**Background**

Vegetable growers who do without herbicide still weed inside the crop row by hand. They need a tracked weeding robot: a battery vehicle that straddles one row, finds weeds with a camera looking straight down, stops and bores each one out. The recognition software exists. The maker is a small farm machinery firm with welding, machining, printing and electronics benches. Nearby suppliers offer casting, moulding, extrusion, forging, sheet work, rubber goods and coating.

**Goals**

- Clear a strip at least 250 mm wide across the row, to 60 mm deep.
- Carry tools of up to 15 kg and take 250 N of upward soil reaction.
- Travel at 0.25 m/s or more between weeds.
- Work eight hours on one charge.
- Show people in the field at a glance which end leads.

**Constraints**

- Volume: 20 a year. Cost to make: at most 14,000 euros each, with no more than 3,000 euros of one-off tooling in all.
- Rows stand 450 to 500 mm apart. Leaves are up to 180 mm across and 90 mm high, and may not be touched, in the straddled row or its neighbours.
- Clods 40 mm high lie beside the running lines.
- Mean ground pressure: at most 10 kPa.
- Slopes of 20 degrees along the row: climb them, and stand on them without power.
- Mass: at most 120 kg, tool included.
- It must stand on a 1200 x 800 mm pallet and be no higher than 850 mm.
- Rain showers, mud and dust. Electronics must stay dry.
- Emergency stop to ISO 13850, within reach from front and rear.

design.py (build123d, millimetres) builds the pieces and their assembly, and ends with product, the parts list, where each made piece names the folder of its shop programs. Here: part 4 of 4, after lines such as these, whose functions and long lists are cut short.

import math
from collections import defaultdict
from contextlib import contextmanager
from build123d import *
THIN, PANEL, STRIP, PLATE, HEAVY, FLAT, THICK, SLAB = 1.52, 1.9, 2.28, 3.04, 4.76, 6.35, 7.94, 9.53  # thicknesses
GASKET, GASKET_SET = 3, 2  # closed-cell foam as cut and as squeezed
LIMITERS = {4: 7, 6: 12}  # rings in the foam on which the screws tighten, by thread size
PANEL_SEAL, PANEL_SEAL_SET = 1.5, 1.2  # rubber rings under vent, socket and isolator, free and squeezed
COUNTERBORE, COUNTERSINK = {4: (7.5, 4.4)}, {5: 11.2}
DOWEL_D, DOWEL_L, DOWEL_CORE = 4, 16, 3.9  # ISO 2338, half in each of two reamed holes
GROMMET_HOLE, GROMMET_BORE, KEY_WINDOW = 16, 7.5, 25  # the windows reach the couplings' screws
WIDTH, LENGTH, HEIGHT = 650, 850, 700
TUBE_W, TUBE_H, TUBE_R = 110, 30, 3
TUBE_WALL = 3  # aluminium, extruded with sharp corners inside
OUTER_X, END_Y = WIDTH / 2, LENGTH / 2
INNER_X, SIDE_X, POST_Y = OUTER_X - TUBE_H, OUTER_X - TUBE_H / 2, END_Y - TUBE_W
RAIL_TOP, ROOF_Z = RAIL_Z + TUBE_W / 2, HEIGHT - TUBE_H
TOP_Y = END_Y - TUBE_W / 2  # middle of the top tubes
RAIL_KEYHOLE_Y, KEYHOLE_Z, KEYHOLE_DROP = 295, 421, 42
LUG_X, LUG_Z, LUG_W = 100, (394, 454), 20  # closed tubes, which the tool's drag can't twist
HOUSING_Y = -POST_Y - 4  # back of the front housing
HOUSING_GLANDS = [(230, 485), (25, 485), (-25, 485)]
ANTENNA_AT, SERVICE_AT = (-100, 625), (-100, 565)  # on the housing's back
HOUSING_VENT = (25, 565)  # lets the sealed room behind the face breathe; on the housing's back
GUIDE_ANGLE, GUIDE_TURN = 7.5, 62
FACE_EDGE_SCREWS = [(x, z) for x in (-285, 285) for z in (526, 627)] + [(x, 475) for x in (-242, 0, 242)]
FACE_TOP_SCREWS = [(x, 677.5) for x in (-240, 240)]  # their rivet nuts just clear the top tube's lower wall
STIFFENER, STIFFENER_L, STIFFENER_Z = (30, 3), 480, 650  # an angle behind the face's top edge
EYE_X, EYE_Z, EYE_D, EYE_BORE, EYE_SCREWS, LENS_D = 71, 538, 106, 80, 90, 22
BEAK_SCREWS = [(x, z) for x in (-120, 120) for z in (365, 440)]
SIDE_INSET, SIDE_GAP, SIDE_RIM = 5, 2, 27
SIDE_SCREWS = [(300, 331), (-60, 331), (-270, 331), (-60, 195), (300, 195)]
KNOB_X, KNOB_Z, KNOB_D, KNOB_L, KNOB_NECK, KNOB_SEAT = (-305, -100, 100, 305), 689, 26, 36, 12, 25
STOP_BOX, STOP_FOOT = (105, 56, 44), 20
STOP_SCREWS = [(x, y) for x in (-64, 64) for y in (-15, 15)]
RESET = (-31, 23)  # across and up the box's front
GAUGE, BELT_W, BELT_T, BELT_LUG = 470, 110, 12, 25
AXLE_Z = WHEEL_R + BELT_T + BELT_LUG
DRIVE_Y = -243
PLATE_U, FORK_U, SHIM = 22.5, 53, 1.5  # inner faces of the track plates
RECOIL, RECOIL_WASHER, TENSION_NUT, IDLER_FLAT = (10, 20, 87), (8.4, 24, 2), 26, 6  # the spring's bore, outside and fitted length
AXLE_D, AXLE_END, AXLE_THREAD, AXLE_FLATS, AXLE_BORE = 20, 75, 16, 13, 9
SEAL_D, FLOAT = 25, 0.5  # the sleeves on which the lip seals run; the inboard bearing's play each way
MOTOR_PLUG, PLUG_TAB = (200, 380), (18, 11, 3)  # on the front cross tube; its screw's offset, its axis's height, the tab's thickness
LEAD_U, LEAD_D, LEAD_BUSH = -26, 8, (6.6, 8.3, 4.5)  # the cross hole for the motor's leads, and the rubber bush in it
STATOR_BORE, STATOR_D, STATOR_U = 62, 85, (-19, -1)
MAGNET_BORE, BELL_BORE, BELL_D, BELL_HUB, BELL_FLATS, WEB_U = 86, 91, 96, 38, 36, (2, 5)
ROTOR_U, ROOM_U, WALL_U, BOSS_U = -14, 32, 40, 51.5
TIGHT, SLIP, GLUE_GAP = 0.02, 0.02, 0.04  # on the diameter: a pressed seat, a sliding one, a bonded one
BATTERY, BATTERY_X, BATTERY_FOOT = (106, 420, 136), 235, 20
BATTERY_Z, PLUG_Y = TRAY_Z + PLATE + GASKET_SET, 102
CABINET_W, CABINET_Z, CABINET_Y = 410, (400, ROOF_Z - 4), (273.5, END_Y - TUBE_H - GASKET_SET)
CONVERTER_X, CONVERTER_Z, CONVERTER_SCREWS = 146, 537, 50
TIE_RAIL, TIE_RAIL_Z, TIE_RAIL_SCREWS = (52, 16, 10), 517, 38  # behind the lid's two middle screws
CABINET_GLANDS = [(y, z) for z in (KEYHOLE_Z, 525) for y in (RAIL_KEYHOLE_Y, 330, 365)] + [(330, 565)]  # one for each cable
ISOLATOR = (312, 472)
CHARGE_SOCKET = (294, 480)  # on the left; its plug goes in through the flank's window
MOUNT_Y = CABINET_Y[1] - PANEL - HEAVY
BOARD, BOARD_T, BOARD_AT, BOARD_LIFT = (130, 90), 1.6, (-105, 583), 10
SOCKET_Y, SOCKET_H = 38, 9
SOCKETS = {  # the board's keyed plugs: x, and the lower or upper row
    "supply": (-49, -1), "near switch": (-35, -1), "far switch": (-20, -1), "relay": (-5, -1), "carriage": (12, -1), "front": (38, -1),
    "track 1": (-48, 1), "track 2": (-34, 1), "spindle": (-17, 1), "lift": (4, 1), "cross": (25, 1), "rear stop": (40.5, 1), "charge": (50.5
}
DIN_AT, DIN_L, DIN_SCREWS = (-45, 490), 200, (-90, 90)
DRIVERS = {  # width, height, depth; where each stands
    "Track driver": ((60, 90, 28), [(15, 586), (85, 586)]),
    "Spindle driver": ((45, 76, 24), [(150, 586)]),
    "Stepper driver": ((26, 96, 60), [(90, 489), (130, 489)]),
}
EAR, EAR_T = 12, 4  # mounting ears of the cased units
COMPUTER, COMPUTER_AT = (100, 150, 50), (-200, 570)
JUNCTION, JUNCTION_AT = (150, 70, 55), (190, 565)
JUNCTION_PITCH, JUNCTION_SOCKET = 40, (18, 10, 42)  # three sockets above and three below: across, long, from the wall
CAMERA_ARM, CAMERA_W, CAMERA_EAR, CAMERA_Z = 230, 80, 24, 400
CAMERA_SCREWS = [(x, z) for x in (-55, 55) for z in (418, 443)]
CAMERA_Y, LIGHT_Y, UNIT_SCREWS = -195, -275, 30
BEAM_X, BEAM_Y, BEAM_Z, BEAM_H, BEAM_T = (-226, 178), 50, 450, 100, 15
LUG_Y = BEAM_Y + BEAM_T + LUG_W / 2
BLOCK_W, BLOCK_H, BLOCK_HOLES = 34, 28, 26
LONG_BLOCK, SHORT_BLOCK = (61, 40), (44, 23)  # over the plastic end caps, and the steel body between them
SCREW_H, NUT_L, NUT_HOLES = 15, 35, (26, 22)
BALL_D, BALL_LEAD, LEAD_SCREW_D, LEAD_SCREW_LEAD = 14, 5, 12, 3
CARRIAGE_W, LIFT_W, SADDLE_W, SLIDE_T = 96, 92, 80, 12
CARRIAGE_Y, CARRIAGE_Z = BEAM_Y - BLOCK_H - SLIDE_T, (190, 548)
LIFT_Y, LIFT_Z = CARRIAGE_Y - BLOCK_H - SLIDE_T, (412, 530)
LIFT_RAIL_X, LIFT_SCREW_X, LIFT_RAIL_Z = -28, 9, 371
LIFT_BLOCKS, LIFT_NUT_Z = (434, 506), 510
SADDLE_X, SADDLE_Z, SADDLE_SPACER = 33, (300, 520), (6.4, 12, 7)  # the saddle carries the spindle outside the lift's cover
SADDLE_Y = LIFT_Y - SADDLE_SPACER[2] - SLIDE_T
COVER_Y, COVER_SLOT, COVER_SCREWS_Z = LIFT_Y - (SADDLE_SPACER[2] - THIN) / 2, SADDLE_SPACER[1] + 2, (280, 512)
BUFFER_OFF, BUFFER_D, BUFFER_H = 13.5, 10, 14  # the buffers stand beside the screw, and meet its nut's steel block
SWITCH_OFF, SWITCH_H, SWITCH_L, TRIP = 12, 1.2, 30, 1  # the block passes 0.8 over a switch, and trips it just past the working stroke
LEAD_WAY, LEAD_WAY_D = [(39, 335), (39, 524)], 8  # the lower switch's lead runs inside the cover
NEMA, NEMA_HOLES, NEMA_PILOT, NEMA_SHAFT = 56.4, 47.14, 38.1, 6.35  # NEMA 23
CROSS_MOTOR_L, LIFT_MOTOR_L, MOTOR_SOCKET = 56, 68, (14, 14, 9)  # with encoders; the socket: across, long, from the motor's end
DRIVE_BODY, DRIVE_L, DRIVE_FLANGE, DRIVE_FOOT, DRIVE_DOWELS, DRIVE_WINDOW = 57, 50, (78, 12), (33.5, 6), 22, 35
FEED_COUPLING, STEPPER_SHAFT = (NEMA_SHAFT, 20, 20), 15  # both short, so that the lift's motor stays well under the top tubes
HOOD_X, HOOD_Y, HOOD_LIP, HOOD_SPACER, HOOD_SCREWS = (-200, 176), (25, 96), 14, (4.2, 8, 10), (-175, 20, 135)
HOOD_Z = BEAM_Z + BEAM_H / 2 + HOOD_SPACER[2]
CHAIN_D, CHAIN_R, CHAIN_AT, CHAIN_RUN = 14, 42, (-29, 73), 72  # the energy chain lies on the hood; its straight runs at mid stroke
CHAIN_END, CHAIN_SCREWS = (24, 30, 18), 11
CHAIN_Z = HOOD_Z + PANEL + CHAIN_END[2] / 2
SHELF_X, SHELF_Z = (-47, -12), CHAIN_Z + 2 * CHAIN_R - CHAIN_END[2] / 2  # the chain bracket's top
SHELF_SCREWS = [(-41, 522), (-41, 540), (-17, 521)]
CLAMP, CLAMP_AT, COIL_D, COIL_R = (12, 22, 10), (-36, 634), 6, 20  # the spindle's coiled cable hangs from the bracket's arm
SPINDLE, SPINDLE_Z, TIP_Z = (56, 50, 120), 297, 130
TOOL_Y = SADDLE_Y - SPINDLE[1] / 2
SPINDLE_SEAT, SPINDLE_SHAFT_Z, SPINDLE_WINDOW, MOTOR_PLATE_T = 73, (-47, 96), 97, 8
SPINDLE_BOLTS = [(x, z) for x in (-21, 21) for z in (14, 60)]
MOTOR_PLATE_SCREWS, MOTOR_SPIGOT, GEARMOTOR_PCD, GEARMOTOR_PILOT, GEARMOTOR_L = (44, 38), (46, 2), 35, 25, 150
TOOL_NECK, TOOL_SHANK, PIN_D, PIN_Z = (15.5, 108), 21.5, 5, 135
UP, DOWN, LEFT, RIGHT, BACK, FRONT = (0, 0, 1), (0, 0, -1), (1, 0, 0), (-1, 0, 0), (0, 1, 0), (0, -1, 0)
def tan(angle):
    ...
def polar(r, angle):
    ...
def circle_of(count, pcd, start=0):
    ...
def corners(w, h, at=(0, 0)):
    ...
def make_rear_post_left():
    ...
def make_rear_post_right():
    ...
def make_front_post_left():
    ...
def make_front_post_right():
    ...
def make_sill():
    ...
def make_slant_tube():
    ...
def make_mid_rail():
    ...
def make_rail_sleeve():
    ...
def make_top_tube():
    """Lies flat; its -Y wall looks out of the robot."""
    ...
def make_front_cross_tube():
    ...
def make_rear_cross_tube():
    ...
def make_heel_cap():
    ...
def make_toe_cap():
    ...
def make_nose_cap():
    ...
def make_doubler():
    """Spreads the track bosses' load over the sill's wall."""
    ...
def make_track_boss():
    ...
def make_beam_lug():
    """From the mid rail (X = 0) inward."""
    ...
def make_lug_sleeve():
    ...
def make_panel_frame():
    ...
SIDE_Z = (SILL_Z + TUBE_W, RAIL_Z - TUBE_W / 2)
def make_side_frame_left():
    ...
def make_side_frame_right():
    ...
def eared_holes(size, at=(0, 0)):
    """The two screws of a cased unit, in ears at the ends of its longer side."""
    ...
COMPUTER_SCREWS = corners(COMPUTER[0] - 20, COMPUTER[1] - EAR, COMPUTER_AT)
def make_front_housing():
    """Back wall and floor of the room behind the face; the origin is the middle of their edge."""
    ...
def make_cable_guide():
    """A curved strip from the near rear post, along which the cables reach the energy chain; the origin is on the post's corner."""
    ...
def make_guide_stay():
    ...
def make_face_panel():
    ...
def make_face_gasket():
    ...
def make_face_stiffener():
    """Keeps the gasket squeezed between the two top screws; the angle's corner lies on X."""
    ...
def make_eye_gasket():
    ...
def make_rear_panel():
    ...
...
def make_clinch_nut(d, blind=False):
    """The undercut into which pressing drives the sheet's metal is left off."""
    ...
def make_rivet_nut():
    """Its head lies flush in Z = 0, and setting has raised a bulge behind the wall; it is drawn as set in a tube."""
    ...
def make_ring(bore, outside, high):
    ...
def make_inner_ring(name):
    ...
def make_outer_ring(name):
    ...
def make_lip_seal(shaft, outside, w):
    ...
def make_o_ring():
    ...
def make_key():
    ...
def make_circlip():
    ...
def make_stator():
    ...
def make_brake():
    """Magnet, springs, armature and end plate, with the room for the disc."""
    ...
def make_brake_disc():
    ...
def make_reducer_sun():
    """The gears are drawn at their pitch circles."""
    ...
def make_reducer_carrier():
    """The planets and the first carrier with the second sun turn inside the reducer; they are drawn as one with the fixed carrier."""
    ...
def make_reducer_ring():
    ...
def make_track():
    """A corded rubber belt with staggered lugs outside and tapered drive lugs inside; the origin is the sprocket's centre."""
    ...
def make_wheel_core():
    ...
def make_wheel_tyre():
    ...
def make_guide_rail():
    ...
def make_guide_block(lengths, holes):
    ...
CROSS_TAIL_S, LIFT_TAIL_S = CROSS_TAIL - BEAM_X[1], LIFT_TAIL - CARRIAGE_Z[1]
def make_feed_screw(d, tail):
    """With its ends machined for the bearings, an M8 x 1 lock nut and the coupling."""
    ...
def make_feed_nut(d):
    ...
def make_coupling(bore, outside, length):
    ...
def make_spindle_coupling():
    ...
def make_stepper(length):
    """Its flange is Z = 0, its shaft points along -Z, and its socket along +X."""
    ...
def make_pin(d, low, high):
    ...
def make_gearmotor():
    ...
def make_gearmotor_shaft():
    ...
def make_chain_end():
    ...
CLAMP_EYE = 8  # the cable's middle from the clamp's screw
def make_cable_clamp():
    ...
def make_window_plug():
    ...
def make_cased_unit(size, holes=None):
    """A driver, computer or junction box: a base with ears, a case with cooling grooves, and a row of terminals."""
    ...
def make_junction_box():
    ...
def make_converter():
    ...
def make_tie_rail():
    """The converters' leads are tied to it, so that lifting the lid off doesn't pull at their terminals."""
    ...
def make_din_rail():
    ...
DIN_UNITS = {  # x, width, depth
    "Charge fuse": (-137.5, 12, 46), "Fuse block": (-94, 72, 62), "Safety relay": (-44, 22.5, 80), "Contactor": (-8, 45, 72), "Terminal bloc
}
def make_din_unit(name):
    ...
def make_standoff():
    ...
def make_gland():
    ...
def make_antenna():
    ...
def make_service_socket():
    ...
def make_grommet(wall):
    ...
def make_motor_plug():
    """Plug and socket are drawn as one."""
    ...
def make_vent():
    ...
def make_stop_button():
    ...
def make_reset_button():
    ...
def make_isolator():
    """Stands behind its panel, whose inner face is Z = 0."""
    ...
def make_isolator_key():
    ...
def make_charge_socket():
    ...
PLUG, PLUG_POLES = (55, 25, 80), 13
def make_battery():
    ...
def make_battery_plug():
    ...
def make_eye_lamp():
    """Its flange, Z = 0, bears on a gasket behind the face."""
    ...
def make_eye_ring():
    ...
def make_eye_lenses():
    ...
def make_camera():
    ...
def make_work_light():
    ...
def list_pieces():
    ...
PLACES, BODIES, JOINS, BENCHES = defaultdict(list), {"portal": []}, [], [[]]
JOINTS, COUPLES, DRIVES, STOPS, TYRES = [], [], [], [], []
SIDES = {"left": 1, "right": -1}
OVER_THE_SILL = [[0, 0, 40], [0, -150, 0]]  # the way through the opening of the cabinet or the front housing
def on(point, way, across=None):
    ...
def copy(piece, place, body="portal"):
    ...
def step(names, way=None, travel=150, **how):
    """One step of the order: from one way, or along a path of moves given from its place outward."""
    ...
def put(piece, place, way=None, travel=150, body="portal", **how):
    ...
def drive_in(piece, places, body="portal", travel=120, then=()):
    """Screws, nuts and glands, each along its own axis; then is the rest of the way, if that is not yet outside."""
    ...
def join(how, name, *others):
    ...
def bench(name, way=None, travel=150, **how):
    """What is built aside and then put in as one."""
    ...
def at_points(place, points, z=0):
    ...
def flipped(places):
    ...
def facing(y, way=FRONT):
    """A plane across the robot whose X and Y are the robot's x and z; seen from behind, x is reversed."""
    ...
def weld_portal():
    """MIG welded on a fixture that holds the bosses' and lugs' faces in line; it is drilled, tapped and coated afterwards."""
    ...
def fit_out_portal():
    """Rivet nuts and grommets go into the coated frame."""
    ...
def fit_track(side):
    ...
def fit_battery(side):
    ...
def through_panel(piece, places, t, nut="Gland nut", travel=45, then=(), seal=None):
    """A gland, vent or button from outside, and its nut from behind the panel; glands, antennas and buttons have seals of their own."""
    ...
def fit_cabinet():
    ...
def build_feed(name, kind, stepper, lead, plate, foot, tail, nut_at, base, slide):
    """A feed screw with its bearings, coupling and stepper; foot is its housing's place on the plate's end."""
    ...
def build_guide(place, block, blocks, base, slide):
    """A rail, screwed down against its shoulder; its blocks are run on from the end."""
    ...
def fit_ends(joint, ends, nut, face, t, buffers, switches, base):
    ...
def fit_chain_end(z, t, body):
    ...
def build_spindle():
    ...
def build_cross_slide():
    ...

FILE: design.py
def build_lift():
    carriage, lift, saddle, sunk = facing(CARRIAGE_Y), facing(LIFT_Y), facing(SADDLE_Y), -COUNTERBORE[4][1]
    JOINTS.append({"name": "lift", "type": "slide", "on": "carriage", "moves": "lift", "at": [LIFT_SCREW_X, CARRIAGE_Y - SCREW_H, LIFT_NUT_Z],
                   "axis": UP, "range": list(LIFT_RANGE)})
    plate = put("Carriage plate", carriage * Pos(0, BEAM_Z, 0), FRONT, body="carriage")
    drive_in("Cap screw M4x12", at_points(carriage, CROSS_BLOCK_SCREWS, sunk), "carriage")
    build_guide(carriage * Pos(LIFT_RAIL_X, LIFT_RAIL_Z, 0) * Rot(0, 0, 90), "Guide block", [z - LIFT_RAIL_Z for z in LIFT_BLOCKS], "carriage", "lift")
    foot = on((LIFT_SCREW_X, CARRIAGE_Y - SCREW_H, CARRIAGE_Z[1]), UP, RIGHT)
    motor, nut = build_feed("lift", "Lead", "Stepper", LEAD_SCREW_LEAD, plate, foot, LIFT_TAIL_S, LIFT_NUT_Z - CARRIAGE_Z[1], "carriage", "lift")
    fit_ends("lift", LIFT_RANGE, nut, carriage, SLIDE_T, LIFT_BUFFERS, LIFT_SWITCHES, "carriage")
    # The screw locks itself, at 30% efficiency. Boring at 30 mm/s the motor has 0.65 N m, and 0.95 when hard soil slows it; 50 mm/s is for the way back
    DRIVES.append({"joint": "lift", "by": motor, "rated": 400, "peak": 590, "speed": 50, "brake": False})
    put("Lift plate", lift * Pos(0, SPINDLE_Z, 0), FRONT, body="lift")
    drive_in("Cap screw M4x12", at_points(lift, LIFT_BLOCK_SCREWS, sunk), "lift")
    put("Lift cover", Pos(0, COVER_Y, 0), FRONT, body="carriage")
    edges = [on((s * (CARRIAGE_W / 2 + THIN), CARRIAGE_Y + SLIDE_T / 2, z), (s, 0, 0)) for s in (-1, 1) for z in COVER_SCREWS_Z]
    drive_in("Button screw M4x8", edges, "carriage")
    drive_in("Saddle spacer", at_points(lift, SADDLE_BOLTS), "lift")
    put("Saddle", saddle * Pos(0, SPINDLE_Z, 0), FRONT, body="lift")
    drive_in("Cap screw M6x30", at_points(saddle, SADDLE_BOLTS), "lift")
    with bench("spindle", FRONT):
        build_spindle()
    drive_in("Cap screw M6x60", at_points(saddle * Pos(0, SPINDLE_Z, 0), SPINDLE_BOLTS, SPINDLE[1]), "lift")
    drive_in("Limiter M4", flipped(at_points(carriage, SHELF_SCREWS, -SLIDE_T)), "carriage")
    with bench("chain bracket", BACK):
        put("Chain bracket", Pos(0, 0, 0), body="carriage")
        fit_chain_end(SHELF_Z, STRIP, "carriage")
        put("Cable clamp", on((SHELF_X[0] + STRIP, *CLAMP_AT), LEFT, BACK), LEFT, body="carriage")
        drive_in("Button screw M4x8", [on((SHELF_X[0], *CLAMP_AT), RIGHT)], "carriage")
    drive_in("Button screw M4x12", flipped(at_points(facing(BRACKET_FACE + STRIP), SHELF_SCREWS)), "carriage")


def fit_stage():
    with bench("tool stage", path=[[0, -150, 0], [0, 0, 620]]):
        build_cross_slide()
        build_lift()
    drive_in("Cap screw M8x35", [on((x, LUG_Y + LUG_W / 2, BEAM_Z + z), BACK) for x, z in BEAM_BOLTS])
    drive_in("Hood spacer", at_points(Pos(0, 0, HOOD_Z - HOOD_SPACER[2]), HOOD_HOLES))
    with bench("hood", path=[[0, 90, 0], [0, 0, 300]]):
        put("Beam hood", Pos(0, 0, HOOD_Z))
        fit_chain_end(HOOD_Z + PANEL, PANEL, "portal")
    drive_in("Button screw M4x20", at_points(Pos(0, 0, HOOD_Z + PANEL), HOOD_HOLES))
    for k, s in enumerate(SIDES.values(), 1):  # the plugs are held by their contacts' springs
        join("press", put("Battery plug", Pos(s * BATTERY_X, PLUG_Y, BATTERY_Z + BATTERY[2] - 10), path=[[0, 0, 20], [-s * 20, 0, 0], [0, 20, 0], [0, 0, 340]]),
             f"Battery-{k}")


def fit_front():
    wall, arm = facing(HOUSING_Y - THIN), Pos(0, 0, CAMERA_Z)
    with bench("camera", path=[[0, 15, 0], [0, 0, -150], [0, -350, 0]]):
        put("Camera bracket", Pos(CAMERA_AT))
        put("Camera", arm * Pos(0, CAMERA_Y, 0), DOWN)
        put("Work light", arm * Pos(0, LIGHT_Y, 0), DOWN)
        drive_in("Button screw M4x10", at_points(arm, UNIT_HOLES, PLATE))
    drive_in("Button screw M4x12", [on((x, CAMERA_AT[1] + PLATE, z), BACK) for x, z in CAMERA_SCREWS])
    through_panel("Gland", flipped(at_points(facing(HOUSING_Y), HOUSING_GLANDS)), THIN, then=OVER_THE_SILL)
    for piece, at in (("Antenna", ANTENNA_AT), ("Service socket", SERVICE_AT)):
        through_panel(piece, flipped(at_points(facing(HOUSING_Y), [at])), THIN, then=[[0, -150, 0]])
    through_panel("Vent", flipped(at_points(facing(HOUSING_Y), [HOUSING_VENT])), THIN, then=[[0, -150, 0]], seal="Panel seal M16")
    put("Computer", wall * Pos(*COMPUTER_AT, 0), FRONT)
    put("Junction box", wall * Pos(*JUNCTION_AT, 0), FRONT)
    drive_in("Button screw M4x10", at_points(wall, COMPUTER_SCREWS + eared_holes(JUNCTION, JUNCTION_AT), EAR_T))


def fit_skin():
    face, rear = facing(-END_Y - GASKET_SET), facing(END_Y, BACK)
    put("Face gasket", facing(-END_Y) * Pos(0, RAIL_TOP, 0), FRONT)
    drive_in("Limiter M4", at_points(facing(-END_Y), FACE_EDGE_SCREWS + FACE_TOP_SCREWS))
    with bench("face", FRONT):
        panel = put("Face panel", face * Pos(0, RAIL_TOP, 0))
        join("glue", put("Face stiffener", face * Pos(0, STIFFENER_Z, 0) * Rot(180, 0, 0), BACK), panel)
        for eye in at_points(face, [(-EYE_X, EYE_Z), (EYE_X, EYE_Z)]):
            back, screws = eye * Rot(180, 0, 0), corners(EYE_SCREWS, EYE_SCREWS)
            put("Eye gasket", back, BACK)
            drive_in("Limiter M4", at_points(back, screws))
            step([copy(piece, eye * Pos(0, 0, -GASKET_SET)) for piece in ("Eye lamp", "Eye ring", "Eye lenses")], BACK)
            drive_in("Button screw M4x10", at_points(eye, screws, PANEL))
    drive_in("Button screw M4x16", at_points(face, FACE_EDGE_SCREWS + FACE_TOP_SCREWS, PANEL))
    put("Rear panel", rear * Pos(0, RAIL_TOP, 0), BACK)
    drive_in("Button screw M4x12", at_points(rear, FACE_EDGE_SCREWS + FACE_TOP_SCREWS, PANEL))
    put("Beak", Pos(0, -END_Y, RAIL_TOP), FRONT)
    drive_in("Button screw M4x12", at_points(facing(-END_Y), BEAK_SCREWS, PLATE))
    for s in SIDES.values():
        seat = OUTER_X - SIDE_INSET
        put("Side panel", on((s * seat - PANEL * (s < 0), 0, SIDE_Z[0]), LEFT, BACK), (s, 0, 0))
        drive_in("Button screw M4x12", [on((s * (seat + PANEL), y, z), (s, 0, 0)) for y, z in SIDE_SCREWS])
    for name, y, end in (("front", -TOP_Y, facing(-END_Y)), ("rear", TOP_Y, rear)):
        box = Pos(0, y, HEIGHT + GASKET_SET)
        put("Stop gasket", Pos(0, y, HEIGHT), UP)
        drive_in("Limiter M4", at_points(box, STOP_SCREWS, -GASKET_SET))
        with bench(f"{name} stop box", UP):  # its ends are TIG welded all round
            join("weld", put("Stop box", box), *[put("Stop box end", box * Rot(0, 0, angle), DOWN) for angle in (0, 180)])
            through_panel("Stop button", [box * Pos(0, 0, STOP_BOX[2])], THIN, "Button nut", 60)
            reset = box * on((RESET[0], -STOP_BOX[1] / 2, RESET[1]), FRONT)
            drive_in("Reset button", [reset])
            put("Gland nut", reset * on((0, 0, -THIN), DOWN), path=[[0, 30, 0], [0, 0, -45]])
        drive_in("Button screw M4x16", at_points(box, STOP_SCREWS, THIN))
        knobs = at_points(end, [(x, KNOB_Z) for x in KNOB_X])
        drive_in("Bumper knob", knobs)
        drive_in("Cap screw M4x35", [knob * Pos(0, 0, KNOB_SEAT) for knob in knobs])


def assemble():
    """Every screw and nut is set with medium threadlocker."""
    weld_portal()
    fit_out_portal()
    for side in SIDES:
        fit_track(side)
    for side in SIDES:
        fit_battery(side)
    fit_cabinet()
    fit_stage()
    fit_front()
    fit_skin()


def copies(name, piece):
    return [place * piece for place in PLACES[name]]


# ---------------------------------------------------------------- harness

PALE, SHEATH, RED, BLUE_CORE = "#cfc8b8 plastic", "black rubber", "#b8202a plastic", "#27489c plastic"
DUCT_Y, STIFF_Y = 299, 292  # the planes in which the cabinet's wires run, and the motors' thicker cables
SIDE_OUT = CABINET_W / 2 + 57  # where a cable turns toward its gland
STUD_X = PANEL + PANEL_SEAL_SET - CABINET_W / 2 + 38  # the isolator's terminals
BATTERY_STUD, LOAD_STUD = (STUD_X, ISOLATOR[0] + 12, ISOLATOR[1] - 8), (STUD_X, ISOLATOR[0] - 11, ISOLATOR[1] + 8)
LOW_Z = 404  # the battery cables run here, under the isolator and the charge socket


def run(d, points, body="portal"):
    """Way points along a polyline whose corners are rounded to a little over three diameters."""
    points = [Vector(p) for p in points]
    ways = [(b - a).normalized() for a, b in zip(points, points[1:])]
    marks = [(points[0], ways[0])]
    for corner, before, after in zip(points[1:], ways, ways[1:]):
        back = 3.3 * d * tan(before.get_angle(after) / 2)
        marks += [(corner - before * back, before), (corner + after * back, after)]
    marks.append((points[-1], ways[-1]))
    return [[body, [round(v, 2) for v in p], [round(v, 4) for v in way]] for p, way in marks]


def cable(d, points, finish=SHEATH, body="portal"):
    return {"d": d, "finish": finish, "through": run(d, points, body)}


def din_terminal(name, across, end):
    x, _, depth = DIN_UNITS[name]
    return x + across, MOUNT_Y - depth + 14, DIN_AT[1] + end * 30


def driver_terminal(name, k, across):
    (_, h, depth), places = DRIVERS[name]
    return places[k][0] + across, MOUNT_Y - depth - 8, places[k][1] + 7 + EAR - h / 2


def board_terminal(socket):
    across, row = SOCKETS[socket]
    return BOARD_AT[0] + across, MOUNT_Y - BOARD_LIFT - BOARD_T - SOCKET_H, BOARD_AT[1] + row * SOCKET_Y


def onto(terminal):
    """The last leg of a wire, from the duct back onto its terminal."""
    return [(terminal[0], DUCT_Y, terminal[2]), terminal]


def wire(d, a, b, finish=SHEATH):
    return cable(d, onto(a)[::-1] + onto(b), finish)


def flank_cables(k, s):
    """A track motor's cable, up from its hollow axle and back through the mid rail, and a battery's two cables."""
    at = lambda u, y=0, z=0: (s * (GAUGE / 2 + u), DRIVE_Y + y, AXLE_Z + z)
    in_rail, plug, out = s * (SIDE_X + 8), (s * MOTOR_PLUG[0], TUBE_H - END_Y + PLUG_TAB[1]), -AXLE_END - 27
    leads = [cable(2.6, [at(LEAD_U + u, v, 36), at(LEAD_U + u, v, u), at(-45, v, u)], "copper") for v, u in circle_of(3, 3.1, 90)]
    leads.append(cable(1.6, [at(LEAD_U - 2.4, 0, 24), at(LEAD_U - 2.4, 0, -2.4), at(-45, 0, -2.4)]))  # Hall sensors and brake
    motor = [at(-45), at(out), at(out, -20, 150), (*plug, 310), (*plug, 446), (plug[0], -RAIL_KEYHOLE_Y, KEYHOLE_Z),
             (in_rail, -RAIL_KEYHOLE_Y, KEYHOLE_Z), (in_rail, RAIL_KEYHOLE_Y, KEYHOLE_Z), (s * 150, RAIL_KEYHOLE_Y, KEYHOLE_Z),
             *onto(driver_terminal("Track driver", 1 - k, 16))]
    x, y, z = din_terminal("Terminal block", s * 7, -1)
    poles = []
    for pole, finish, (gland_y, gland_z) in ((-1, RED, CABINET_GLANDS[1]), (1, SHEATH, CABINET_GLANDS[2])):
        plug, bend = (s * BATTERY_X + pole * PLUG_POLES, PLUG_Y), s * (SIDE_OUT + 4 * pole)
        way = [(*plug, BATTERY_Z + BATTERY[2] - 10), (*plug, 480), (plug[0], PLUG_Y + 45, 480), (bend, PLUG_Y + 110, LOW_Z), (bend, RAIL_KEYHOLE_Y + 6, LOW_Z),
               (bend, gland_y, gland_z)]
        if pole < 0:
            way += [(-143, gland_y, gland_z), (-143, *BATTERY_STUD[1:]), BATTERY_STUD]
        else:
            way += [(x + s * 40, gland_y, gland_z), (x, DUCT_Y + 12, 432), (x, DUCT_Y + 12, z + 4), (x, y, z + 4)]
        poles.append(cable(4.8, way, finish))
    return [*leads, cable(GROMMET_BORE, motor, PALE), *poles]


def converter_lead(s, z):
    """Two cores from a converter's inner end, with slack for lifting the lid off."""
    end = (s * (CONVERTER_X - CONVERTER_SCREWS / 2 - 7), CABINET_Y[0] + 10, CONVERTER_Z + z)
    return [end, (s * 92, *end[1:]), (s * 92, end[1], CONVERTER_Z + 64)]


def cabinet_wires():
    charge, fuse, relay, contactor, ground = ((lambda across, end, name=name: din_terminal(name, across, end)) for name in DIN_UNITS)
    wires = [cable(5, [LOAD_STUD, (-122, *LOAD_STUD[1:]), (-122, fuse(0, 0)[1] - 14, LOAD_STUD[2])], RED),
             wire(5, fuse(22, -1), contactor(-12, -1), RED), wire(5, contactor(16, 1), fuse(31, 1), RED), wire(4, ground(0, -1), fuse(-10, -1), BLUE_CORE)]
    loads = [("Track driver", 0, 4.5, -18), ("Track driver", 1, 4.5, -18), ("Spindle driver", 0, 3.6, -14), ("Stepper driver", 0, 3, -7),
             ("Stepper driver", 1, 3, -7)]
    for k, (name, which, d, across) in enumerate(loads):
        wires.append(wire(d, fuse(24 - 7 * k, 1), driver_terminal(name, which, across), RED))
        wires.append(wire(d, ground(5 * k - 10, 1), driver_terminal(name, which, across + d + 0.5), BLUE_CORE))
        wires.append(wire(3, board_terminal(("track 1", "track 2", "spindle", "lift", "cross")[k]), driver_terminal(name, which, 2)))
    socket = lambda dy, dz, x: [(at, CHARGE_SOCKET[0] + dy, CHARGE_SOCKET[1] + dz) for at in (CABINET_W / 2 + PANEL_SEAL_SET - 24, x)]
    along_floor = lambda x, z, end: [(x, DUCT_Y, z), (end[0], DUCT_Y, z), *onto(end)]
    wires += [cable(4.2, socket(4, -3, 164) + along_floor(164, 425, charge(0, -1)), RED),
              cable(4.2, socket(-4, -3, 158) + along_floor(158, 430, ground(12, -1)), BLUE_CORE),
              cable(4.2, [charge(0, 1), (charge(0, 1)[0], BATTERY_STUD[1], charge(0, 1)[2]), (-148, *BATTERY_STUD[1:]), BATTERY_STUD], RED),
              cable(3, [*socket(0, 4, 160), (160, DUCT_Y, 630), *onto(board_terminal("charge"))])]
    antenna, radio = (CABINET_W / 2 - 10, *CABINET_GLANDS[6]), (BOARD_AT[0], MOUNT_Y - BOARD_LIFT - BOARD_T - 3, BOARD_AT[1])
    wires.append(cable(2, [antenna, (180, *antenna[1:]), (180, DUCT_Y, radio[2]), *onto(radio)]))
    wires += [cable(3, [*converter_lead(s, 14), (s * 45, DUCT_Y - 8, CONVERTER_Z + 64), *onto(fuse(4 * s - 18, 1))]) for s in (-1, 1)]
    return wires + [wire(3, fuse(-30, 1), board_terminal("supply")), wire(3, relay(-5, 1), board_terminal("relay")), wire(3, relay(5, -1), contactor(12, -1))]


def stop_leads(s, onward):
    """One eight-core cable comes up through the top tube; a pair goes to each of the stop button's three contacts, and one to the reset."""
    x, y, middle, fan = s * ROOF_CABLE[0], s * ROOF_CABLE[1], s * TOP_Y, HEIGHT + 6
    side, reset = math.copysign(10, x), (RESET[0], middle - 6, HEIGHT + GASKET_SET + RESET[1])
    pairs = [[(x, y, fan), (x, y, HEIGHT + z), (side, middle, HEIGHT + z)] for z in (16, 22, 28)]
    round_button = [(x, y, HEIGHT + 14), (x, middle + 20, reset[2]), (reset[0], middle + 20, reset[2])]
    pairs.append([(x, y, fan), *(round_button if s < 0 else [(x, y, reset[2])]), reset])
    return [cable(GROMMET_BORE, [(x, y, fan), *onward]), *[cable(2.4, way) for way in pairs]]


def front_cables():
    wall, high = HOUSING_Y - THIN, CABINET_GLANDS[5]
    plane, reach = wall - JUNCTION_SOCKET[2], JUNCTION[1] / 2 + JUNCTION_SOCKET[1]
    box = lambda column, z: [(JUNCTION_AT[0] + column * JUNCTION_PITCH, plane, at) for at in (z, JUNCTION_AT[1] + math.copysign(reach, z - JUNCTION_AT[1]))]
    computer = lambda z, y=wall - 25: (COMPUTER_AT[0] + COMPUTER[0] / 2, y, z)
    (trunk_x, z), (light_x, _), (camera_x, _) = HOUSING_GLANDS
    split = (120, DUCT_Y, high[1] + 28)
    trunk = [split, (150, DUCT_Y + 6, high[1] + 22), (160, *high), (SIDE_OUT + 20, *high), (SIDE_OUT + 20, 250, high[1]), (SIDE_X, 150, RAIL_TOP + 5),
             (SIDE_X, -170, RAIL_TOP + 5), (trunk_x, -255, z), *box(1, z)]
    near, far = (converter_lead(s, -14)[1::-1] for s in (-1, 1))
    ends = [onto(board_terminal("front")), onto(din_terminal("Safety relay", 1, 1)), [(TIE_RAIL[0] / 2 + 10, *near[0][1:]), *near], far]
    tails = [cable(4, [split, (100, DUCT_Y, split[2] + 4), *end]) for end in ends]
    eyes = [[(x, 50 - END_Y, EYE_Z), (x, plane + 2, EYE_Z), (x, plane + 2, at), *box(0, at)] for x, at in ((-EYE_X, 650), (EYE_X, 500))]
    camera = [(-22, CAMERA_Y, CAMERA_Z - 18), (-62, CAMERA_Y, CAMERA_Z - 18), (-62, CAMERA_Y, 440), (camera_x, -250, z), (camera_x, wall - 25, z),
              (-110, wall - 25, 525), computer(525)]
    light = [(55, LIGHT_Y, CAMERA_Z - 14), (78, LIGHT_Y, CAMERA_Z - 14), (78, LIGHT_Y + 20, 440), (light_x, -255, z), (light_x, plane, z), *box(-1, z)]
    links = [cable(d, [(x, HOUSING_Y - deep, at), (x, wall - 34, at), computer(at, wall - 34)]) for d, deep, (x, at) in ((3, 10, ANTENNA_AT), (6, 14, SERVICE_AT))]
    stop = stop_leads(-1, [(-ROOF_CABLE[0], -ROOF_CABLE[1], 638), *box(1, 638)])
    return [cable(10, trunk), *tails, cable(5, [*box(-1, 630)[::-1], (0, wall - 25, 600), computer(600)]), *[cable(4, way) for way in eyes],
            cable(4.5, camera), cable(4.5, light), *links, *stop]


def cross_cables():
    """The cross slide's motor and end switches."""
    (first, second), (x, y, z) = CABINET_GLANDS[3:5], driver_terminal("Stepper driver", 1, 7)
    socket = (BEAM_X[1] + DRIVE_L + CROSS_MOTOR_L - MOTOR_SOCKET[2], BEAM_Y - SCREW_H)
    motor = [(*socket, BEAM_Z + NEMA / 2 + MOTOR_SOCKET[1]), (*socket, first[1]), (SIDE_OUT, *first), (160, *first), (x, STIFF_Y, z), (x, y, z)]
    ends = [[(x, BEAM_Y + SWITCH_L - SWITCH_H, BEAM_Z + z), (x, BEAM_Y + 70, BEAM_Z + z), (s * (SIDE_OUT - 12), 240, 540), (s * (SIDE_OUT - 12), *gland),
             (s * 182, *gland), *onto(board_terminal(plug))]
            for (x, z), s, gland, plug in zip(CROSS_SWITCHES, (-1, 1), (first, second), ("near switch", "far switch"))]
    return [cable(7, motor), *[cable(4.5, way) for way in ends]]


def through_chain(y=0, z=0):
    """The way from the energy chain's fixed end round its loop to the moving end; y and z are measured from its middle."""
    start, bend, at = CHAIN_AT[0] - CHAIN_END[0] / 2, CHAIN_AT[0] + CHAIN_END[0] / 2 + CHAIN_RUN, CHAIN_AT[1] + y
    low, high = CHAIN_Z + z, CHAIN_Z + 2 * CHAIN_R - z
    return [["portal", [x, at, low], LEFT] for x in (start, bend)] + [["carriage", [x, at, high], RIGHT] for x in (bend, start)]


def carriage_cable(d, gland, tied_z, terminal, place, onward):
    """From its terminal along the cable guide and the hood, through the energy chain, and on over the carriage."""
    chain, clear = through_chain(*place), FLAT + d / 2 + 0.5
    guide = [(clear - INNER_X + (POST_Y - y) * tan(GUIDE_ANGLE), y, tied_z) for y in (POST_Y - 25, chain[0][1][1])]
    fixed = [terminal, (terminal[0], STIFF_Y, terminal[2]), (-105, STIFF_Y, gland[1] - 30), (-160, *gland), (clear - INNER_X, *gland), *guide, (-190, *chain[0][1][1:]), chain[0][1]]
    return run(d, fixed) + chain[1:3] + run(d, [chain[3][1], *onward], "carriage")


def lift_cables():
    """The lift's motor and switches and the spindle's motor. The energy chain is drawn as a plain hose."""
    top, (clamp_y, clamp_z), arm = CHAIN_Z + 2 * CHAIN_R, CLAMP_AT, SHELF_X[0] + STRIP + CLAMP[2] / 2
    axis, socket_z = CARRIAGE_Y - SCREW_H, CARRIAGE_Z[1] + DRIVE_L + LIFT_MOTOR_L - MOTOR_SOCKET[2]
    motor = carriage_cable(7, CABINET_GLANDS[4], 525, driver_terminal("Stepper driver", 0, 7), (3, 0),
                           [(-78, CHAIN_AT[1] + 3, top), (-78, axis, socket_z), (LIFT_SCREW_X - NEMA / 2 - MOTOR_SOCKET[1], axis, socket_z)])
    eye = clamp_z + CLAMP_EYE
    spindle = carriage_cable(COIL_D, CABINET_GLANDS[6], 536, driver_terminal("Spindle driver", 0, 14), (-3.5, 1),
                             [(-68, CHAIN_AT[1] - 3.5, top - 1), (-68, 36, eye), (arm, 12, eye), (arm, clamp_y - CLAMP[0] / 2, eye)])
    for k in range(17):  # four turns of the coil, which stretches as the lift goes down
        x, y = polar(COIL_R, 180 + 90 * k)
        spindle.append(["carriage", [round(x, 2), round(TOOL_Y + y, 2), eye - 1.75 * k], [round(-y / COIL_R), round(x / COIL_R), -0.06]])
    spindle.append(["lift", [0, TOOL_Y, SPINDLE_Z + SPINDLE[2] + MOTOR_PLATE_T + GEARMOTOR_L], DOWN])
    split, back, inside = (-24, 52, 562), CARRIAGE_Y + SWITCH_L - SWITCH_H, CARRIAGE_Y - 5  # a moulded Y-piece parts the two switches' leads
    switches = carriage_cable(4, CABINET_GLANDS[5], 515, board_terminal("carriage"), (-1, -4.5), [(-60, CHAIN_AT[1] - 1, top + 4.5), (-60, *split[1:]), split])
    ((x, bottom), (_, upper)), ((way, low), (_, high)) = LIFT_SWITCHES, LEAD_WAY
    leads = [[split, (x, *split[1:]), (x, split[1], upper), (x, back, upper)],
             [split, (way, *split[1:]), (way, split[1], high), (way, inside, high), (way, inside, low), (way, split[1], low), (x, split[1], bottom), (x, back, bottom)]]
    ways = ((7, motor), (COIL_D, spindle), (4, switches), (CHAIN_D, through_chain()))
    return [{"d": d, "finish": SHEATH, "through": through} for d, through in ways] + [cable(3, lead, body="carriage") for lead in leads]


def harness():
    flanks = [one for k, s in enumerate(SIDES.values()) for one in flank_cables(k, s)]
    split = (ROOF_CABLE[0], DUCT_Y + 20, 636)
    rear_stop = stop_leads(1, [(*ROOF_CABLE, split[2]), split])
    rear_stop += [cable(d, [split, (split[0], DUCT_Y, split[2] - 4), *onto(end)]) for d, end in ((4.5, din_terminal("Safety relay", 7, 1)), (3, board_terminal("rear stop")))]
    return flanks + cabinet_wires() + rear_stop + front_cables() + cross_cables() + lift_cables()


if __name__ == "__main__":
    assemble()
    assembly = Compound(children=[
        *copies("Rear post left", make_rear_post_left()),  # Rear post left
        *copies("Rear post right", make_rear_post_right()),  # Rear post right
        *copies("Front post left", make_front_post_left()),  # Front post left
        *copies("Front post right", make_front_post_right()),  # Front post right
        *copies("Sill", make_sill()),  # Sill
        *copies("Slant tube", make_slant_tube()),  # Slant tube
        *copies("Mid rail", make_mid_rail()),  # Mid rail
        *copies("Rail sleeve", make_rail_sleeve()),  # Rail sleeve
        *copies("Top tube", make_top_tube()),  # Top tube
        *copies("Front cross tube", make_front_cross_tube()),  # Front cross tube
        *copies("Rear cross tube", make_rear_cross_tube()),  # Rear cross tube
        *copies("Heel cap", make_heel_cap()),  # Heel cap
        *copies("Toe cap", make_toe_cap()),  # Toe cap
        *copies("Nose cap", make_nose_cap()),  # Nose cap
        *copies("Doubler", make_doubler()),  # Doubler
        *copies("Track boss", make_track_boss()),  # Track boss
        *copies("Beam lug", make_beam_lug()),  # Beam lug
        *copies("Lug sleeve", make_lug_sleeve()),  # Lug sleeve
        *copies("Panel frame", make_panel_frame()),  # Panel frame
        *copies("Side frame left", make_side_frame_left()),  # Side frame left
        *copies("Side frame right", make_side_frame_right()),  # Side frame right
        *copies("Front housing", make_front_housing()),  # Front housing
        *copies("Guide stay", make_guide_stay()),  # Guide stay
        *copies("Cable guide", make_cable_guide()),  # Cable guide
        *copies("Chain bracket", make_chain_bracket()),  # Chain bracket
        *copies("Stop box", make_stop_box()),  # Stop box
        *copies("Stop box end", make_stop_box_end()),  # Stop box end
        *copies("Cabinet bracket", make_cabinet_bracket()),  # Cabinet bracket
        *copies("Track plate left", make_track_plate_left()),  # Track plate left
        *copies("Track plate right", make_track_plate_right()),  # Track plate right
        *copies("Bearing retainer", make_bearing_retainer()),  # Bearing retainer
        *copies("Tension nut", make_tension_nut()),  # Tension nut
        *copies("Track spacer", make_track_spacer()),  # Track spacer
        *copies("Idler axle", make_idler_axle()),  # Idler axle
        *copies("Seal sleeve", make_seal_sleeve()),  # Seal sleeve
        *copies("Bearing sleeve", make_bearing_sleeve()),  # Bearing sleeve
        *copies("Drive axle", make_drive_axle()),  # Drive axle
        *copies("Rotor bell", make_rotor_bell()),  # Rotor bell
        *copies("Wheel axle", make_wheel_axle()),  # Wheel axle
        *copies("Weeding screw", make_weeding_screw()),  # Weeding screw
        *copies("Spindle shaft", make_spindle_shaft()),  # Spindle shaft
        *copies("Face panel", make_face_panel()),  # Face panel
        *copies("Side panel", make_side_panel()),  # Side panel
        *copies("Beak", make_beak()),  # Beak
        *copies("Rear panel", make_rear_panel()),  # Rear panel
        *copies("Battery tray", make_battery_tray()),  # Battery tray
        *copies("Camera bracket", make_camera_bracket()),  # Camera bracket
        *copies("Lift cover", make_lift_cover()),  # Lift cover
        *copies("Beam hood", make_beam_hood()),  # Beam hood
        *copies("Cabinet", make_cabinet()),  # Cabinet

        *copies("Cabinet side left", make_cabinet_side_left()),  # Cabinet side left
        *copies("Cabinet side right", make_cabinet_side_right()),  # Cabinet side right
        *copies("Cabinet lid", make_cabinet_lid()),  # Cabinet lid
        *copies("Mounting plate", make_mounting_plate()),  # Mounting plate
        *copies("Guide ring", make_guide_ring()),  # Guide ring
        *copies("Cross beam", make_cross_beam()),  # Cross beam
        *copies("Drive housing", make_drive_housing()),  # Drive housing
        *copies("Tail block", make_tail_block()),  # Tail block
        *copies("Spindle spacer", make_spindle_spacer()),  # Spindle spacer
        *copies("Face stiffener", make_face_stiffener()),  # Face stiffener
        *copies("Stator holder", make_stator_holder()),  # Stator holder
        *copies("Hub shell", make_hub_shell()),  # Hub shell
        *copies("Hub cover", make_hub_cover()),  # Hub cover
        *copies("Carriage plate", make_carriage_plate()),  # Carriage plate
        *copies("Lift plate", make_lift_plate()),  # Lift plate
        *copies("Saddle", make_saddle()),  # Saddle
        *copies("Spindle housing", make_spindle_housing()),  # Spindle housing
        *copies("Spindle cap", make_spindle_cap()),  # Spindle cap
        *copies("Motor plate", make_motor_plate()),  # Motor plate
        *copies("Sprocket", make_sprocket()),  # Sprocket
        *copies("Idler", make_idler()),  # Idler
        *copies("Guide skid", make_guide_skid()),  # Guide skid
        *copies("Bumper knob", make_bumper_knob()),  # Bumper knob
        *copies("Face gasket", make_face_gasket()),  # Face gasket
        *copies("Eye gasket", make_eye_gasket()),  # Eye gasket
        *copies("Lid gasket", make_lid_gasket()),  # Lid gasket
        *copies("Cabinet gasket", make_cabinet_gasket()),  # Cabinet gasket
        *copies("Stop gasket", make_stop_gasket()),  # Stop gasket
        *copies("Battery pad", make_battery_pad()),  # Battery pad
        *copies("Control board", make_control_board()),  # Control board
        *copies("Cap screw M4x10", make_cap_screw(4, 10)),  # Cap screw M4x10
        *copies("Cap screw M4x12", make_cap_screw(4, 12)),  # Cap screw M4x12
        *copies("Cap screw M4x16", make_cap_screw(4, 16)),  # Cap screw M4x16
        *copies("Cap screw M4x20", make_cap_screw(4, 20)),  # Cap screw M4x20
        *copies("Cap screw M4x30", make_cap_screw(4, 30)),  # Cap screw M4x30
        *copies("Cap screw M4x35", make_cap_screw(4, 35)),  # Cap screw M4x35
        *copies("Cap screw M5x16", make_cap_screw(5, 16)),  # Cap screw M5x16
        *copies("Cap screw M5x20", make_cap_screw(5, 20)),  # Cap screw M5x20
        *copies("Cap screw M5x25", make_cap_screw(5, 25)),  # Cap screw M5x25
        *copies("Cap screw M5x40", make_cap_screw(5, 40)),  # Cap screw M5x40
        *copies("Cap screw M6x30", make_cap_screw(6, 30)),  # Cap screw M6x30
        *copies("Cap screw M6x60", make_cap_screw(6, 60)),  # Cap screw M6x60
        *copies("Cap screw M8x35", make_cap_screw(8, 35)),  # Cap screw M8x35
        *copies("Cap screw M10x80", make_cap_screw(10, 80)),  # Cap screw M10x80
        *copies("Button screw M3x6", make_button_screw(3, 6)),  # Button screw M3x6
        *copies("Button screw M4x5", make_button_screw(4, 5)),  # Button screw M4x5
        *copies("Button screw M4x8", make_button_screw(4, 8)),  # Button screw M4x8
        *copies("Button screw M4x10", make_button_screw(4, 10)),  # Button screw M4x10
        *copies("Button screw M4x12", make_button_screw(4, 12)),  # Button screw M4x12
        *copies("Button screw M4x16", make_button_screw(4, 16)),  # Button screw M4x16
        *copies("Button screw M4x20", make_button_screw(4, 20)),  # Button screw M4x20
        *copies("Button screw M6x16", make_button_screw(6, 16)),  # Button screw M6x16
        *copies("Button screw M6x40", make_button_screw(6, 40)),  # Button screw M6x40
        *copies("Inner ring 608", make_inner_ring("608")),  # Inner ring 608
        *copies("Outer ring 608", make_outer_ring("608")),  # Outer ring 608
        *copies("Inner ring 698", make_inner_ring("698")),  # Inner ring 698
        *copies("Outer ring 698", make_outer_ring("698")),  # Outer ring 698
        *copies("Inner ring 6001", make_inner_ring("6001")),  # Inner ring 6001
        *copies("Outer ring 6001", make_outer_ring("6001")),  # Outer ring 6001
        *copies("Inner ring 6004", make_inner_ring("6004")),  # Inner ring 6004
        *copies("Outer ring 6004", make_outer_ring("6004")),  # Outer ring 6004
        *copies("Inner ring 6202", make_inner_ring("6202")),  # Inner ring 6202
        *copies("Outer ring 6202", make_outer_ring("6202")),  # Outer ring 6202
        *copies("Inner ring 6804", make_inner_ring("6804")),  # Inner ring 6804
        *copies("Outer ring 6804", make_outer_ring("6804")),  # Outer ring 6804
        *copies("Tension screw", make_tension_screw()),  # Tension screw
        *copies("Carrier screw", make_carrier_screw()),  # Carrier screw
        *copies("Axle nut", make_nut(AXLE_THREAD, 24, 14.8)),  # Axle nut
        *copies("Lock nut", make_nut(8, 13, 6.8)),  # Lock nut
        *copies("Switch nut", make_nut(8, 13, 4)),  # Switch nut
        *copies("Dowel", make_pin(DOWEL_D, 0, DOWEL_L)),  # Dowel
        *copies("Hub O ring", make_o_ring()),  # Hub O ring
        *copies("Gland", make_gland()),  # Gland
        *copies("Rivet nut", make_rivet_nut()),  # Rivet nut
        *copies("Blind nut", make_clinch_nut(4, blind=True)),  # Blind nut
        *copies("Clinch nut", make_clinch_nut(6)),  # Clinch nut
        *copies("Limiter M4", make_ring(4.2, LIMITERS[4], GASKET_SET)),  # Limiter M4
        *copies("Limiter M6", make_ring(6.4, LIMITERS[6], GASKET_SET)),  # Limiter M6
        *copies("Wheel screw", make_wheel_screw()),  # Wheel screw
        *copies("Track", make_track()),  # Track
        *copies("Wheel core", make_wheel_core()),  # Wheel core
        *copies("Wheel tyre", make_wheel_tyre()),  # Wheel tyre
        *copies("Wheel spacer", make_ring(8.1, 11.5, 10)),  # Wheel spacer
        *copies("Wheel shim", make_ring(8.1, 12, SHIM)),  # Wheel shim
        *copies("Idler shim", make_ring(15.1, 21, SHIM)),  # Idler shim
        *copies("Recoil spring", make_ring(*RECOIL)),  # Recoil spring
        *copies("Recoil washer", make_ring(*RECOIL_WASHER)),  # Recoil washer
        *copies("Stator", make_stator()),  # Stator
        *copies("Magnet ring", make_ring(MAGNET_BORE, BELL_BORE - GLUE_GAP, STATOR_U[1] - STATOR_U[0])),  # Magnet ring
        *copies("Brake", make_brake()),  # Brake
        *copies("Brake disc", make_brake_disc()),  # Brake disc
        *copies("Reducer sun", make_reducer_sun()),  # Reducer sun
        *copies("Reducer carrier", make_reducer_carrier()),  # Reducer carrier
        *copies("Reducer ring", make_reducer_ring()),  # Reducer ring
        *copies("Key", make_key()),  # Key
        *copies("Circlip", make_circlip()),  # Circlip
        *copies("Axle seal", make_ring(GROMMET_BORE, AXLE_BORE + 0.4, 10)),  # Axle seal
        *copies("Lead bush", make_ring(*LEAD_BUSH)),  # Lead bush
        *copies("Motor plug", make_motor_plug()),  # Motor plug
        *copies("Hub seal", make_lip_seal(SEAL_D, 42, BOSS_U - SEAL_U)),  # Hub seal
        *copies("Spindle seal", make_lip_seal(12, 24, 7)),  # Spindle seal
        *copies("Guide rail", make_guide_rail()),  # Guide rail
        *copies("Guide block", make_guide_block(LONG_BLOCK, corners(BLOCK_HOLES, BLOCK_HOLES))),  # Guide block
        *copies("Short block", make_guide_block(SHORT_BLOCK, SHORT_BLOCK_HOLES)),  # Short block
        *copies("Ball screw", make_feed_screw(BALL_D, CROSS_TAIL_S)),  # Ball screw
        *copies("Ball nut", make_feed_nut(BALL_D)),  # Ball nut
        *copies("Lead screw", make_feed_screw(LEAD_SCREW_D, LIFT_TAIL_S)),  # Lead screw
        *copies("Lead nut", make_feed_nut(LEAD_SCREW_D)),  # Lead nut
        *copies("Feed coupling", make_coupling(*FEED_COUPLING)),  # Feed coupling
        *copies("Spindle coupling", make_spindle_coupling()),  # Spindle coupling
        *copies("Stepper", make_stepper(LIFT_MOTOR_L)),  # Stepper
        *copies("Stepper shaft", make_pin(NEMA_SHAFT, -STEPPER_SHAFT, 43)),  # Stepper shaft
        *copies("Cross stepper", make_stepper(CROSS_MOTOR_L)),  # Cross stepper
        *copies("Cross stepper shaft", make_pin(NEMA_SHAFT, -STEPPER_SHAFT, 43)),  # Cross stepper shaft
        *copies("Gearmotor", make_gearmotor()),  # Gearmotor
        *copies("Gearmotor shaft", make_gearmotor_shaft()),  # Gearmotor shaft
        *copies("Saddle spacer", make_ring(*SADDLE_SPACER)),  # Saddle spacer
        *copies("Hood spacer", make_ring(*HOOD_SPACER)),  # Hood spacer
        *copies("Chain end", make_chain_end()),  # Chain end
        *copies("Cable clamp", make_cable_clamp()),  # Cable clamp
        *copies("Tool pin", make_pin(PIN_D, -10, 10)),  # Tool pin
        *copies("Buffer", make_ring(5.1, BUFFER_D, BUFFER_H)),  # Buffer
        *copies("Window plug", make_window_plug()),  # Window plug
        *copies("End switch", make_pin(8, -SWITCH_H, SWITCH_L - SWITCH_H)),  # End switch
        *copies("Battery", make_battery()),  # Battery
        *copies("Battery plug", make_battery_plug()),  # Battery plug
        *copies("Track driver", make_cased_unit(DRIVERS["Track driver"][0])),  # Track driver
        *copies("Spindle driver", make_cased_unit(DRIVERS["Spindle driver"][0])),  # Spindle driver
        *copies("Stepper driver", make_cased_unit(DRIVERS["Stepper driver"][0])),  # Stepper driver
        *copies("Computer", make_cased_unit(COMPUTER, corners(COMPUTER[0] - 20, COMPUTER[1] - EAR))),  # Computer
        *copies("Junction box", make_junction_box()),  # Junction box
        *copies("Antenna", make_antenna()),  # Antenna
        *copies("Service socket", make_service_socket()),  # Service socket
        *copies("Converter", make_converter()),  # Converter
        *copies("Tie rail", make_tie_rail()),  # Tie rail
        *copies("DIN rail", make_din_rail()),  # DIN rail
        *copies("Charge fuse", make_din_unit("Charge fuse")),  # Charge fuse
        *copies("Fuse block", make_din_unit("Fuse block")),  # Fuse block
        *copies("Safety relay", make_din_unit("Safety relay")),  # Safety relay
        *copies("Contactor", make_din_unit("Contactor")),  # Contactor
        *copies("Terminal block", make_din_unit("Terminal block")),  # Terminal block
        *copies("Standoff", make_standoff()),  # Standoff
        *copies("Gland nut", make_nut(16, 20, 4)),  # Gland nut
        *copies("Button nut", make_nut(22, 27, 4)),  # Button nut
        *copies("Panel seal M16", make_ring(16, 21, PANEL_SEAL)),  # Panel seal M16
        *copies("Panel seal M22", make_ring(22, 30, PANEL_SEAL)),  # Panel seal M22
        *copies("Grommet", make_grommet(TUBE_WALL)),  # Grommet
        *copies("Roof grommet", make_grommet(PANEL)),  # Roof grommet
        *copies("Sealing washer", make_ring(4.2, 8, 1)),  # Sealing washer
        *copies("Vent", make_vent()),  # Vent
        *copies("Stop button", make_stop_button()),  # Stop button
        *copies("Reset button", make_reset_button()),  # Reset button
        *copies("Isolator", make_isolator()),  # Isolator
        *copies("Isolator key", make_isolator_key()),  # Isolator key
        *copies("Charge socket", make_charge_socket()),  # Charge socket
        *copies("Eye lamp", make_eye_lamp()),  # Eye lamp
        *copies("Eye ring", make_eye_ring()),  # Eye ring
        *copies("Eye lenses", make_eye_lenses()),  # Eye lenses
        *copies("Camera", make_camera()),  # Camera
        *copies("Work light", make_work_light()),  # Work light
    ])

    product = {
        "name": "Tracked weeding robot",
        "yearly": 20,
        "pieces": list_pieces(),
        "bodies": BODIES,
        "joins": JOINS,
        "joints": JOINTS,
        "stops": STOPS,
        "couples": COUPLES,
        "drives": DRIVES,
        "rolls": {"along": FRONT, "wheels": TYRES},  # the sprockets drive the belts, and it is the belts that bear on the soil
        "tools": [{"on": "Weeding screw-1", "at": [0, TOOL_Y, TIP_Z], "payload_kg": 15}],
        "carries": [{"on": ["Lift plate-1"], "newtons": 150}],
        "digs": ["Weeding screw-1"],
        # Rails: 25.6 V from two fused batteries, through the isolator and a 50 A main fuse. Behind the contactor, fuses of 25 A for each
        # track driver, 15 A for the spindle's and 7.5 A for each stepper's; before it, 5 A for each converter and 2 A for the board.
        # 12 V, 5 A from each of two converters (computer; lamps); on the board 3.3 V, and 5 V for the drivers' optocouplers, 0.5 A each.
        # Minus returns by the terminal block. The charge socket feeds the isolator's battery side through its own 20 A fuse and 4 mm2
        # cores, so the robot charges while it is dead; its pilot contacts go to a board input.
        # Track motors (32 A peak), Hall sensors and brakes (0.3 A): a track driver each, by a 7.5 mm cable with three 2.5 mm2 cores through
        # axle, 45 A plug and mid rail. The driver lifts the brake only while it is fed and enabled.
        # Cross stepper and encoder: stepper driver 2, 7 mm cable with four 0.75 mm2 cores. Cross end switches: board inputs, 4.5 mm cables.
        # Along the cable guide and through the energy chain, each plugged at its end: lift stepper and encoder (stepper driver 1, 7 mm),
        # spindle motor (spindle driver, two 1.5 mm2 cores, coiled above the motor), lift end switches (board inputs, 4 mm).
        # The board reads the spindle's current and both stepper alarms, and slows or reverses the feed. It lets the tracks and the
        # cross slide run only while the lift stands at its top switch and no charger is plugged in.
        # Computer and lamps (12 V; the board switches the lamps' minus), front stop and reset: the 18 cores of the 10 mm cable to the junction box.
        # Camera: the computer, USB. Orders come by Wi-Fi through the front housing's antenna, by the service socket beside it, or
        # by Bluetooth through the cabinet's antenna to the board.
        # Two contacts of each stop button lie in series in the safety relay's two channels, and the third goes to a board input. The relay
        # holds the contactor: either button cuts all drives, drops the brakes and leaves the computer running.
        # Black cables have two cores or more; the clips and ties that hold them are left off
        "cables": harness(),
        "order": BENCHES[0],
        "show": [
            {"move": {"roll": 300}, "seconds": 1.5},
            {"move": {"cross": 90}, "seconds": 0.9},
            {"move": {"lift": -180, "spindle": 1440}, "seconds": 1.6},
            {"move": {"lift": 0, "spindle": 2160}, "seconds": 1.2},
            {"move": {"cross": -90, "roll": 500}, "seconds": 1.4},
        ],
        "spec": {"grams": 95000, "volts": 25.6, "watts": 200, "run_hours": 8,  # mean power while weeding
                 "loads": [{"on": "Weeding screw-1", "newtons": 250, "way": UP, "at": [0, TOOL_Y, TIP_Z]}]},
    }
